**Kick-off: 2 mL screw-cap cryovial**

Biobanks and hospital laboratories need a single-use tube for freezing, storing and shipping specimens. We plan 5 million a year, supplied capped and sterile, at a factory cost of no more than €0.10 each.

**Contents**
- Working fill is 1.8 mL, frozen in place. Brim volume is at least 2.1 mL.
- Marks every 0.1 mL from 0.5 to 1.8 mL, within 5%, that alcohol wipes cannot remove.
- Pipette tips up to 8 mm across must reach within 5 mm of the inside bottom.
- The sample must stay off the thread.
- The body needs a plain band 20 mm tall for a printed writing patch and code.

**Fits existing equipment**
- Rack holes of 12.7 mm.
- Box cells 13.8 mm across at 14.2 mm pitch, 50 mm high inside. Caps may be 13.5 mm across at most.
- Rotor adapters with a 12.7 mm bore and a hemispherical seat of 6 mm radius. Spun at 17,530 × g. Vials are always held or racked, so they need not stand alone.
- Our cappers' six-point star bit: 9.2 mm over the points, 7.6 mm over the hollows, reaching 4 mm below the cap's top.
- Our colour-code disc, 9.9 mm across and 0.8 mm thick, pressed into the cap by hand and held there.

**Use**
- Gloved fingers close it tight with no more than 150 N mm. Overtightening to 200 N mm must not ruin the seal.
- The cap comes off within one and a half turns and does not work loose.
- Tight at 95 kPa internal pressure, as air transport rules require of the vial or its secondary packaging.
- Stored in nitrogen vapour down to −196 °C. Some users autoclave empty vials at 121 °C with the cap loose.
- Contents include up to 20% DMSO. The outside is wiped with alcohol or dilute bleach.

Processes and suppliers are open.

The designer's answer:

**What the boxes and rotors leave us**

The rack hole fixes the body: 12.5 mm in 12.7 leaves 0.1 mm a side. The cap may be 13.5 mm, so everything between the sample and the user's fingers has to fit within a radius of 6.75 mm. That radial stack is the hard part of this design.

The main loads are these:
- **Pressure.** 95 kPa on a 9.4 mm mouth lifts the cap with 0.095 × 69.4 = 6.6 N.
- **Spinning.** The vial weighs about 2.3 g and the fill 1.8 g. At 17,530 × g that is 0.0041 × 9.81 × 17,530 ≈ 700 N on the bottom.
- **Cold.** The closure must stay tight when every plastic in it has shrunk and the seal has gone hard.

**A round bottom and no foot**

A foot would let the vial stand on a bench, but it would keep the bottom out of the hemispherical rotor seat. The brief does not ask for standing, so the tube ends in a dome of 5.9 mm radius. Spread over the dome's 109 mm², 700 N is about 6.4 MPa once the dome has bedded into its seat.

**Thread outside, sample inside**

A thread inside the mouth would allow a slimmer cap, but the pipette and the sample would pass over it. The thread therefore goes on the outside of the neck. The stack, by radius at the rim, is:
- bore 4.7 mm
- neck wall 0.6 mm, to 5.3
- ridges 0.5 mm high, to 5.8
- play 0.1 mm, to 5.9
- skirt wall about 0.65 mm, with grip grooves 0.08 mm deep in it

The thinnest skirt wall is about 0.56 mm. Ridges 0.68 mm deep would leave about 0.48 mm there, even with the cap grown to the full 13.5 mm. I keep 0.5 mm, which gives the flanks 0.4 mm of overlap.

**Two starts, for one turn of the wrist**

The ridges are 2 mm apart. As a single start they would need more than two turns to part. Two starts give a 4 mm lead, and the cap is free after a little over one turn. They also pull on opposite sides of the neck.

At the mean diameter of 11.1 mm the lead angle is atan(4 / 34.9) = 6.5°. That is below a friction angle of about 11° for these plastics, so the thread holds its setting.

The neck is plain for about 1.75 mm above the ridges. The skirt drops over this part and is centred before the thread catches.

**A seal that is never handled**

An O-ring on the neck would need a groove roughly 0.75 mm deep for a 1 mm section, and the wall there is 0.6 mm. It would also be a loose piece to fit 5 million times a year, which the cost aim argues against.

Instead a flat elastomer liner is moulded into the cap as a second shot. It is 1.0 mm thick, of about 50 Shore A, and covers the whole mouth, so the sample meets only the tube and the liner. The tube's rim has 0.25 mm radii on both edges and sinks 0.2 mm into the liner, a squeeze of 20%.

I estimate the squeeze force at 29 N and the closing torque at 130 N mm, both still to be tested. On a 13.1 mm grip that torque is 10 N at each of two fingers. The rim bears on about 18 mm². With the 6.6 N of lift taken off, (29 − 6.6) / 18 ≈ 1.2 MPa remains, against 0.095 MPa inside.

When the cap is shut, its skirt stands 0.25 mm above the tube's shoulder. If someone overtightens, the skirt lands there and the liner is squeezed no further.

**Polypropylene tube**

Medical polypropylene stands DMSO, alcohol and the autoclave, and natural grades show the liquid level. Polycarbonate would be clearer, but DMSO attacks it.

The tube is injection moulded with its gate at the dome. One core forms the whole bore, so the bore can only widen toward the mouth: 8.8 mm at the bowl to 9.4 mm, half a degree a side. With the outside set by the racks, the body wall comes out at 1.6 mm. Two splits form the neck and its thread and push the tube off the core. The body draws from one round cavity without a seam.

That cavity also moulds the marks, as grooves 0.06 mm deep, shallow enough to strip out. They cost no extra operation, and wiping cannot remove them. Each height is worked out from the volume of the bowl and the tapered bore. The patch and code are printed afterwards.

**Polyethylene cap**

High-density polyethylene shrinks more than polypropylene as it cools. I estimate that the cap draws slightly tighter on the neck at −196 °C, where a polypropylene cap would shrink only as much as the neck. The price is heat: at 121 °C this material is close to softening.

The cap is injection moulded too. Its threaded core unscrews while 132 fine grip ribs hold the cap in the cavity. Nothing above the thread is wider than the thread's own 10.8 mm crests, so the core comes out freely.

The crown has a star socket 9.4 mm across its points and 7.8 mm across its hollows, with its floor 4.55 mm below the cap's top, which clears the capper bit's 9.2, 7.6 and 4 mm. Above it a 10 mm seat takes the colour disc. A bead of about 0.1 mm narrows the seat's mouth to 9.8 mm, and the 9.9 mm disc snaps under it.

For the second shot the shell stays on its core, whose tip draws back 1 mm. The elastomer enters through a hole in the roof that widens from 1.6 to 2.2 mm, so the set plug also keys the liner. At least 0.7 mm of plain pocket between the liner's edge and the thread gives the tool its shut-off.

**From mould to bag**

1. Mould the shell, inject the seal into it, and unscrew the core.
2. Mould and print the tube.
3. Inspect rim and seal.
4. Screw the cap on from above with a torque-limited spindle.
5. Leak-test samples, pack the vials in bags printed with the nitrogen warning, and sterilise them by irradiation.

There are no bought parts.

**Check against the brief**

- **Brim volume, 2.1 mL or more:** met. Bowl 0.178 plus bore 2.196 gives 2.37 mL. A 1.8 mL fill grows to about 1.96 mL as ice.
- **Marks within 5%:** to be tested. A bore 0.05 mm off shifts the volume by about 1%. Shallow marks in milky plastic are faint, so legibility needs a test as well.
- **Pipette access, 8 mm:** met. The bore is 8.8 mm at its narrowest above the bowl, which is 4.4 mm deep.
- **Sample off the thread:** met for a pipetted fill; a drop spilled over the rim could still reach it.
- **Plain band, 20 mm:** met. The wall runs smoothly for 25.8 mm, and the marks take 18° of its circumference.
- **Racks and boxes:** met. Body 12.5 mm in 12.7, cap 13.3 mm against 13.5 allowed, capped height 45.9 mm in 50.
- **Rotor seat:** met on size, with a 5.9 mm dome in a 6 mm seat.
- **17,530 × g:** to be tested. The cap and seal, about 0.7 g, press down with some 120 N. That is more than the liner's 29 N, so the skirt sinks toward the shoulder and the liner must recover.
- **Capper bit and colour disc:** met on size. The bead overlaps the disc by only 0.05 mm a side, so its hold is to be tested. The disc covers the socket, so a cap with its disc in is turned by hand.
- **Closing at 150 N mm or less:** to be tested; estimated at 130.
- **Overtightening:** to be tested. The shoulder stops the skirt at 0.45 mm of squeeze, on a landing only about 0.2 mm wide.
- **Off within one and a half turns:** met, at a little over one.
- **Stays shut:** to be tested; the lead angle is below the friction angle.
- **95 kPa:** to be tested. Hoop stress in the neck is only 0.095 × 4.7 / 0.6 = 0.7 MPa.
- **−196 °C:** to be tested. The hard elastomer relies on the squeeze set while warm. The vial is for vapour only: liquid nitrogen could leak in and burst it on warming. Every bag is therefore printed "Vapour only. Do not dip in liquid nitrogen: the vial can burst on warming", and the instructions repeat it.
- **Autoclave, 121 °C:** not met as drawn, and the weakest point. Cap and seal are near their limit, and a vial autoclaved shut loses its squeeze. High-density polyethylene is usually rated to 120 °C at most, so the cap must change to an autoclavable material, such as polypropylene, and its grip at −196 °C be worked out again. The seal is still to be tested.
- **DMSO, alcohol, bleach:** suitable materials; grades to be tested.
- **Supplied capped and sterile:** to be tested on the irradiated grades.
- **€0.10:** not costed. The two-shot seal and the moulded marks serve it, but material, moulding, printing, packing and irradiation have to be priced before release.

design.py (build123d, millimetres) builds the pieces and their assembly, and ends with product, the parts list, where each made piece names the folder of its shop programs. Its other words: bodies: what moves as one, the first standing still; joins: how the copies of a body hold; joints: a tree, each at 0 in the pose drawn; holds_by: the pair that keeps a setting, or hand, or load; stops: copies that meet at the end of a range; order: each copy with the way it comes from, and how far; show: about six seconds of the product at work; stands: false if it is held, hung or bolted down; comes_out: pulls right out; tube: a soft hose that may be pinched shut; in_place: wound, tied or threaded where it sits; yearly: how many are made in a year; spec: the ratings, loads, sizes and flows of such a product; lead: screwed in along its way.

FILE: design.py
"""Cryovial, 2 mL, external thread, round bottom: a tube, and a screw cap with its seal moulded in."""
from math import pi, radians, tan

from build123d import *


HEIGHT = 45.9
EDGE_R, CORNER_R = 0.15, 0.3
DRAFT = 1
TAPER = tan(radians(DRAFT))

# Tube, from the tip of its dome
TUBE_D, SHOULDER_Z = 12.5, 31.9  # goes into a cryovial hole of 12.7 to 13.8 (rack, 9 x 9 cryobox)
STEP_D, STEP_Z = 12, 6.1
DOME_D = 11.8
TUBE_H, NECK_D, RIM_R = 39.35, 10.6, 0.25  # the round rim sinks into the seal at a finger's torque
COLLAR_Z, NECK_Z = 32.2, 32.6  # the collar blends the wall into the neck
MOUTH_D, BORE_D, FLOOR = 9.4, 8.8, 1.2  # half a degree of draft on the core
BOWL_Z = FLOOR + BORE_D / 2

# Graduation, in microlitres; the ticks end in line, at an angle from the front toward +x
MARKS, LONG_MARKS = range(500, 1801, 100), (500, 1000, 1500, 1800)
TICK_R, TICK_DEPTH = 0.2, 0.06
TICK_END, SHORT_ARC, LONG_ARC = 13, 13, 18

PITCH, STARTS = 2, 2
LEAD = PITCH * STARTS
THREAD_Z, THREAD_H = 32.7, 5  # the neck is plain above it, and centres the skirt before the ridges catch
RIDGE_W, RIDGE_H, FLANK, RUN_OUT = 1, 0.5, 30, 0.4
PLAY = 0.1  # a side, at crest and root; the flanks overlap by 0.4
CREST_D = NECK_D + 2 * RIDGE_H
GROOVE_W = PITCH - RIDGE_W + 2 * RIDGE_H * tan(radians(FLANK))  # in the skirt: it leaves ridges like the neck's
GROOVE_LIFT = (GROOVE_W - RIDGE_W) / 2 + PLAY * tan(radians(FLANK))  # its lower flank bears under the neck's ridge

# Cap, from the foot of its skirt
CAP_H = 13.75
CAP_Z = HEIGHT - CAP_H
OVERLAP = TUBE_H - CAP_Z
BAND_D, BAND_H = 13.3, 1  # under the 13.5 that a cryobox allows a cap
SKIRT_D, SKIRT_TOP_D, SKIRT_H, SKIRT_R = 13.2, 13, 9.3, 0.3
CROWN_D, CROWN_TOP_D = 11.9, 11.8
RIBS, GROOVE_DEPTH = 132, 0.08
SKIRT_BORE_D, POCKET_D = CREST_D + 2 * PLAY, NECK_D + 2 * PLAY
ROOF, ENTRY_H, ENTRY_W = 1.2, 0.5, 0.15  # skirt and seat have the same lead-in
SEAT_D, SEAT_H, LEDGE_D = 10, 1.5, 8.8  # a colour insert lies flat on the lobes, whose tips lead a bit in
BEAD, BEAD_H = 0.12, 0.2  # an insert of 9.9 x 0.8 snaps under it; its back is a ramp that strips off the pin
SOCKET_D, LOBES, LOBE_D, LOBE_AT, LOBE_R = 9.4, 6, 2.6, 5.2, 0.5  # star socket for a capper's bit

# Seal, in the cap's coordinates and drawn unsqueezed: the rim sinks into it while the skirt is 0.25 off the shoulder
LINER, SQUEEZE = 1, 0.2  # 50 Shore A
LAND = 1  # plain pocket under the liner: it shuts on the core for the second shot, and backs the rim
STUD_D, STUD_TOP_D = 1.6, 2.2  # feeds the seal through the roof and keys it there
SEAL_Z = OVERLAP - SQUEEZE
CEILING_Z = SEAL_Z + LINER
POCKET_Z = SEAL_Z - LAND
SOCKET_Z = CEILING_Z + ROOF


def level(microlitres):
    """Height of that volume in the round bowl and the tapered bore above it."""
    r, slope = BORE_D / 2, (MOUTH_D - BORE_D) / 2 / (TUBE_H - BOWL_Z)
    above_bowl = microlitres - 2 / 3 * pi * r**3
    return BOWL_Z + ((r**3 + 3 * slope * above_bowl / pi) ** (1 / 3) - r) / slope


def wall_radius(z):
    return (STEP_D + (TUBE_D - STEP_D) * (z - STEP_Z) / (SHOULDER_Z - STEP_Z)) / 2


def corner(sketch, r, z):
    return sketch.vertices().sort_by_distance((r, z))[0]


def thread(root_d, width, height, lift=0):
    """Ridges of that width on that root, from z = 0 to height, which run out at both ends."""
    past = 0.1
    root_r, crest_r = root_d / 2, root_d / 2 + RIDGE_H
    foot, tip = (width / 2 - h * tan(radians(FLANK)) for h in (-past, RIDGE_H + past))
    with BuildPart() as ridge:
        for turn in range(2):
            z = turn * LEAD - PITCH + lift
            with BuildLine():
                Helix(LEAD, LEAD, root_r, center=(0, 0, z))
            with BuildSketch(Plane.XZ):
                Polygon((root_r - past, z - foot), (crest_r + past, z - tip), (crest_r + past, z + tip), (root_r - past, z + foot), align=None)
            sweep(is_frenet=True)
    with BuildPart() as ridges:
        with PolarLocations(0, STARTS):
            add(ridge.part)
        with BuildSketch(Plane.XZ):
            Polygon((root_r - 2 * past, 0), (crest_r, RUN_OUT), (crest_r, height - RUN_OUT), (root_r - 2 * past, height), align=None)
        revolve(axis=Axis.Z, mode=Mode.INTERSECT)
    return ridges.part


def make_tube():
    with BuildPart() as tube:
        with BuildSketch(Plane.XZ) as section:
            with BuildLine():
                RadiusArc((0, 0), (DOME_D / 2, DOME_D / 2), -DOME_D / 2)
                Polyline((DOME_D / 2, DOME_D / 2), (STEP_D / 2, STEP_Z), (TUBE_D / 2, SHOULDER_Z),
                         (CREST_D / 2, SHOULDER_Z), (CREST_D / 2, COLLAR_Z), (NECK_D / 2, NECK_Z),
                         (NECK_D / 2, TUBE_H), (MOUTH_D / 2, TUBE_H), (BORE_D / 2, BOWL_Z))
                RadiusArc((BORE_D / 2, BOWL_Z), (0, FLOOR), BORE_D / 2)
                Line((0, FLOOR), (0, 0))
            make_face()
            fillet(section.vertices().group_by(Axis.Y)[-1], RIM_R)
            fillet([corner(section, CREST_D / 2, SHOULDER_Z), corner(section, NECK_D / 2, NECK_Z)], EDGE_R)
        revolve(axis=Axis.Z)
        with Locations((0, 0, THREAD_Z)):
            add(thread(NECK_D, RIDGE_W, THREAD_H))
        # Graduation
        for volume in MARKS:
            z = level(volume)
            with BuildSketch(Plane.XZ.rotated((0, 0, TICK_END - 90))):
                with Locations((wall_radius(z) + TICK_R - TICK_DEPTH, z)):
                    Circle(TICK_R)
            revolve(axis=-Axis.Z, revolution_arc=LONG_ARC if volume in LONG_MARKS else SHORT_ARC, mode=Mode.SUBTRACT)
    return tube.part


def make_cap():
    bead_z, seat_z, funnel = CAP_H - ENTRY_H, CAP_H - SEAT_H, LEDGE_D / 4
    with BuildPart() as cap:
        with BuildSketch(Plane.XZ) as section:
            Polygon((SKIRT_BORE_D / 2 + ENTRY_W, 0), (BAND_D / 2, 0), (BAND_D / 2 - BAND_H * TAPER, BAND_H), (SKIRT_D / 2, BAND_H),
                    (SKIRT_TOP_D / 2, SKIRT_H), (CROWN_D / 2, SKIRT_H), (CROWN_TOP_D / 2, CAP_H),
                    (SEAT_D / 2 + ENTRY_W, CAP_H), (SEAT_D / 2 - BEAD, bead_z), (SEAT_D / 2, bead_z - BEAD_H),
                    (SEAT_D / 2, seat_z), (LEDGE_D / 2, seat_z), (funnel, seat_z - funnel), (0, seat_z - funnel),
                    (0, CEILING_Z), (POCKET_D / 2, CEILING_Z), (POCKET_D / 2, ENTRY_H + RUN_OUT),
                    (SKIRT_BORE_D / 2, ENTRY_H), align=None)
            fillet(corner(section, SKIRT_TOP_D / 2, SKIRT_H), SKIRT_R)
            fillet(corner(section, POCKET_D / 2, CEILING_Z), CORNER_R)
            for r, z in ((CROWN_D / 2, SKIRT_H), (CROWN_TOP_D / 2, CAP_H), (SEAT_D / 2 - BEAD, bead_z), (SEAT_D / 2, seat_z)):
                fillet(corner(section, r, z), EDGE_R)
        revolve(axis=Axis.Z)
        # Thread: its grooves are open to the mouth and run out under the pocket, so that the core unscrews
        add(thread(POCKET_D, GROOVE_W, POCKET_Z, THREAD_Z - CAP_Z + GROOVE_LIFT), mode=Mode.SUBTRACT)
        # Star socket
        with BuildSketch(Plane.XY.offset(SOCKET_Z)) as star:
            Circle(SOCKET_D / 2)
            with PolarLocations(LOBE_AT, LOBES, start_angle=90):
                Circle(LOBE_D / 2, mode=Mode.SUBTRACT)
            fillet(star.vertices(), LOBE_R)
        extrude(amount=CAP_H - SOCKET_Z, taper=-DRAFT, mode=Mode.SUBTRACT)
        fillet(cap.edges(Select.LAST).group_by(Axis.Z)[0], CORNER_R)
        # Hole for the seal's stud
        with Locations((0, 0, CEILING_Z + ROOF / 2)):
            Cone(STUD_D / 2, STUD_TOP_D / 2, ROOF, mode=Mode.SUBTRACT)
        # Grip ribs, left between V-grooves that follow the skirt's taper
        with BuildPart(mode=Mode.PRIVATE) as groove:
            for d, z in ((SKIRT_D, BAND_H), (SKIRT_TOP_D, SKIRT_H)):
                with BuildSketch(Plane.XY.offset(z)):
                    with Locations((d / 2, 0)):
                        RegularPolygon(GROOVE_DEPTH, 4)
            loft(ruled=True)
        with PolarLocations(0, RIBS):
            add(groove.part, mode=Mode.SUBTRACT)
    return cap.part


def make_seal():
    with BuildPart() as seal:
        with BuildSketch(Plane.XZ) as section:
            Polygon((0, POCKET_Z), (POCKET_D / 2, POCKET_Z), (POCKET_D / 2, CEILING_Z),
                    (STUD_D / 2, CEILING_Z), (STUD_TOP_D / 2, SOCKET_Z), (0, SOCKET_Z), align=None)
            fillet(corner(section, POCKET_D / 2, CEILING_Z), CORNER_R)
            # The core's rounded tip leaves a lip round the outside of the rim
            with Locations((0, SEAL_Z)):
                RectangleRounded(POCKET_D, SEAL_Z, CORNER_R, align=(Align.CENTER, Align.MAX), mode=Mode.SUBTRACT)
        revolve(axis=Axis.Z)
    return seal.part


if __name__ == "__main__":
    assembly = Compound(children=[
        Location((0, 0, 0)) * make_tube(),  # Tube-1
        Location((0, 0, CAP_Z)) * make_cap(),  # Cap-1
        Location((0, 0, CAP_Z)) * make_seal(),  # Seal-1
    ])

# Degrees from shut until the rim leaves the liner, the ridges part, and the skirt is clear of the neck
UNSEATED, FREE, OFF = (360 * rise / LEAD for rise in (SQUEEZE, THREAD_H - 2 * RUN_OUT, OVERLAP))
RUNNING, TIGHT, CLOSING, HARD = 3, 90, 130, 200  # N mm: free, at 15% squeeze, at 20% as drawn, and a hard twist
RATED_BAR, GRAMS = 0.95, 2.3
WEIGHT = GRAMS / 100  # N
BIT_IN = CAP_H - SOCKET_Z
BY_CAP = {"grip": "Cap-1", "at": [SKIRT_D / 2, 0, CAP_Z + SKIRT_H / 2]}
SCREWING = {**BY_CAP, "joint": "cap", "hold": "Tube-1", "by": [["Seal-1", "Tube-1"], ["Cap-1", "Tube-1"]]}
RACKING = {**BY_CAP, "mate": "cryovial hole", "source": "estimated"}

product = {
    "name": "Cryovial 2 mL, external thread, round bottom",
    "yearly": 5_000_000,
    "pieces": {
        "Tube": {"folder": "tube", "material": "PP medical", "finish": "clear"},
        "Cap": {"folder": "cap", "material": "HDPE", "finish": "#ecebf0 plastic"},  # natural, translucent white
        "Seal": {"folder": "seal", "material": "TPE", "finish": "white rubber"},
    },
    "bodies": {"tube": ["Tube-1"], "cap": ["Cap-1", "Seal-1"]},
    "joins": [["Seal-1", "Cap-1", "overmould"]],
    "joints": [{"name": "cap", "type": "screw", "on": "tube", "moves": "cap", "at": [0, 0, TUBE_H], "axis": [0, 0, 1],
                "pitch": LEAD, "range": [0, OFF], "comes_out": True, "holds_by": ["Seal-1", "Tube-1"]}],
    "stops": [{"joint": "cap", "at": 0, "between": ["Seal-1", "Tube-1"]}],
    "order": [
        {"put": ["Tube-1"]},
        {"group": "closure", "steps": [{"put": ["Cap-1"]}, {"put": ["Seal-1"], "in_place": "poured"}]},
        {"put": ["@closure"], "from": [0, 0, 1], "travel": 10, "lead": LEAD, "at": [0, 0, 0]},
    ],
    "show": [{"move": {"cap": OFF}, "seconds": 3}, {"move": {"cap": 0}, "seconds": 3}],
    "stands": False,
    "spec": {
        "size": [BAND_D, BAND_D, HEIGHT], "grams": GRAMS,
        "mates": [["Tube-1", "cryovial"]],
        "wetted": ["Tube-1", "Seal-1", "Cap-1"], "meets": ["water", "ethanol", "bleach", "DMSO", "autoclave"],
        "range_c": [-196, 121], "bar": RATED_BAR, "rcf": 17530,
        "loads": [{"in": "Tube-1", "bar": RATED_BAR}, {"joint": "cap", "newton_metres": HARD / 1000}],
        "flows": [{"of": "water", "bar": RATED_BAR, "in": [0, 0, SHOULDER_Z], "out": [TUBE_D, 0, SHOULDER_Z],
                   "open": {"cap": OFF}, "shut": {"cap": 0}}],
        "acts": [
            {"act": "tube from hole", **RACKING, "from": 0, "to": SHOULDER_Z, "by": ["frost"],
             "curve": [[0, 0], [0.5, 0.3], [2, WEIGHT], [SHOULDER_Z, WEIGHT]]},
            {"act": "screw cap open", **SCREWING, "from": 0, "to": OFF, "source": "usual: half of closing",
             "curve": [[0, 0], [2, CLOSING / 2], [UNSEATED, RUNNING], [FREE, RUNNING], [FREE + 10, 0], [OFF, 0]]},
            {"act": "screw cap close", **SCREWING, "from": OFF, "to": 0, "source": "worked; the maker asks for 8 cN m or more",
             "curve": [[OFF, 0], [FREE + 10, 0], [FREE, RUNNING], [UNSEATED, RUNNING], [UNSEATED / 4, TIGHT], [0, CLOSING]]},
            {"act": "tube into hole", **RACKING, "from": SHOULDER_Z, "to": 0, "by": [],
             "curve": [[SHOULDER_Z, -WEIGHT], [0, -WEIGHT]]},
            # The whole shut vial is pushed up onto the bit of a bench capper, whose friction sets the force
            {"act": "vial onto capper bit", "grip": "Tube-1", "at": [wall_radius(TUBE_H / 2), 0, TUBE_H / 2], "mate": "capper bit",
             "from": 0, "to": BIT_IN, "by": ["bit rubbing on the lobes"],
             "curve": [[0, WEIGHT], [SEAT_H, WEIGHT], [BIT_IN, 5]], "source": "estimated"},
        ],
    },
}
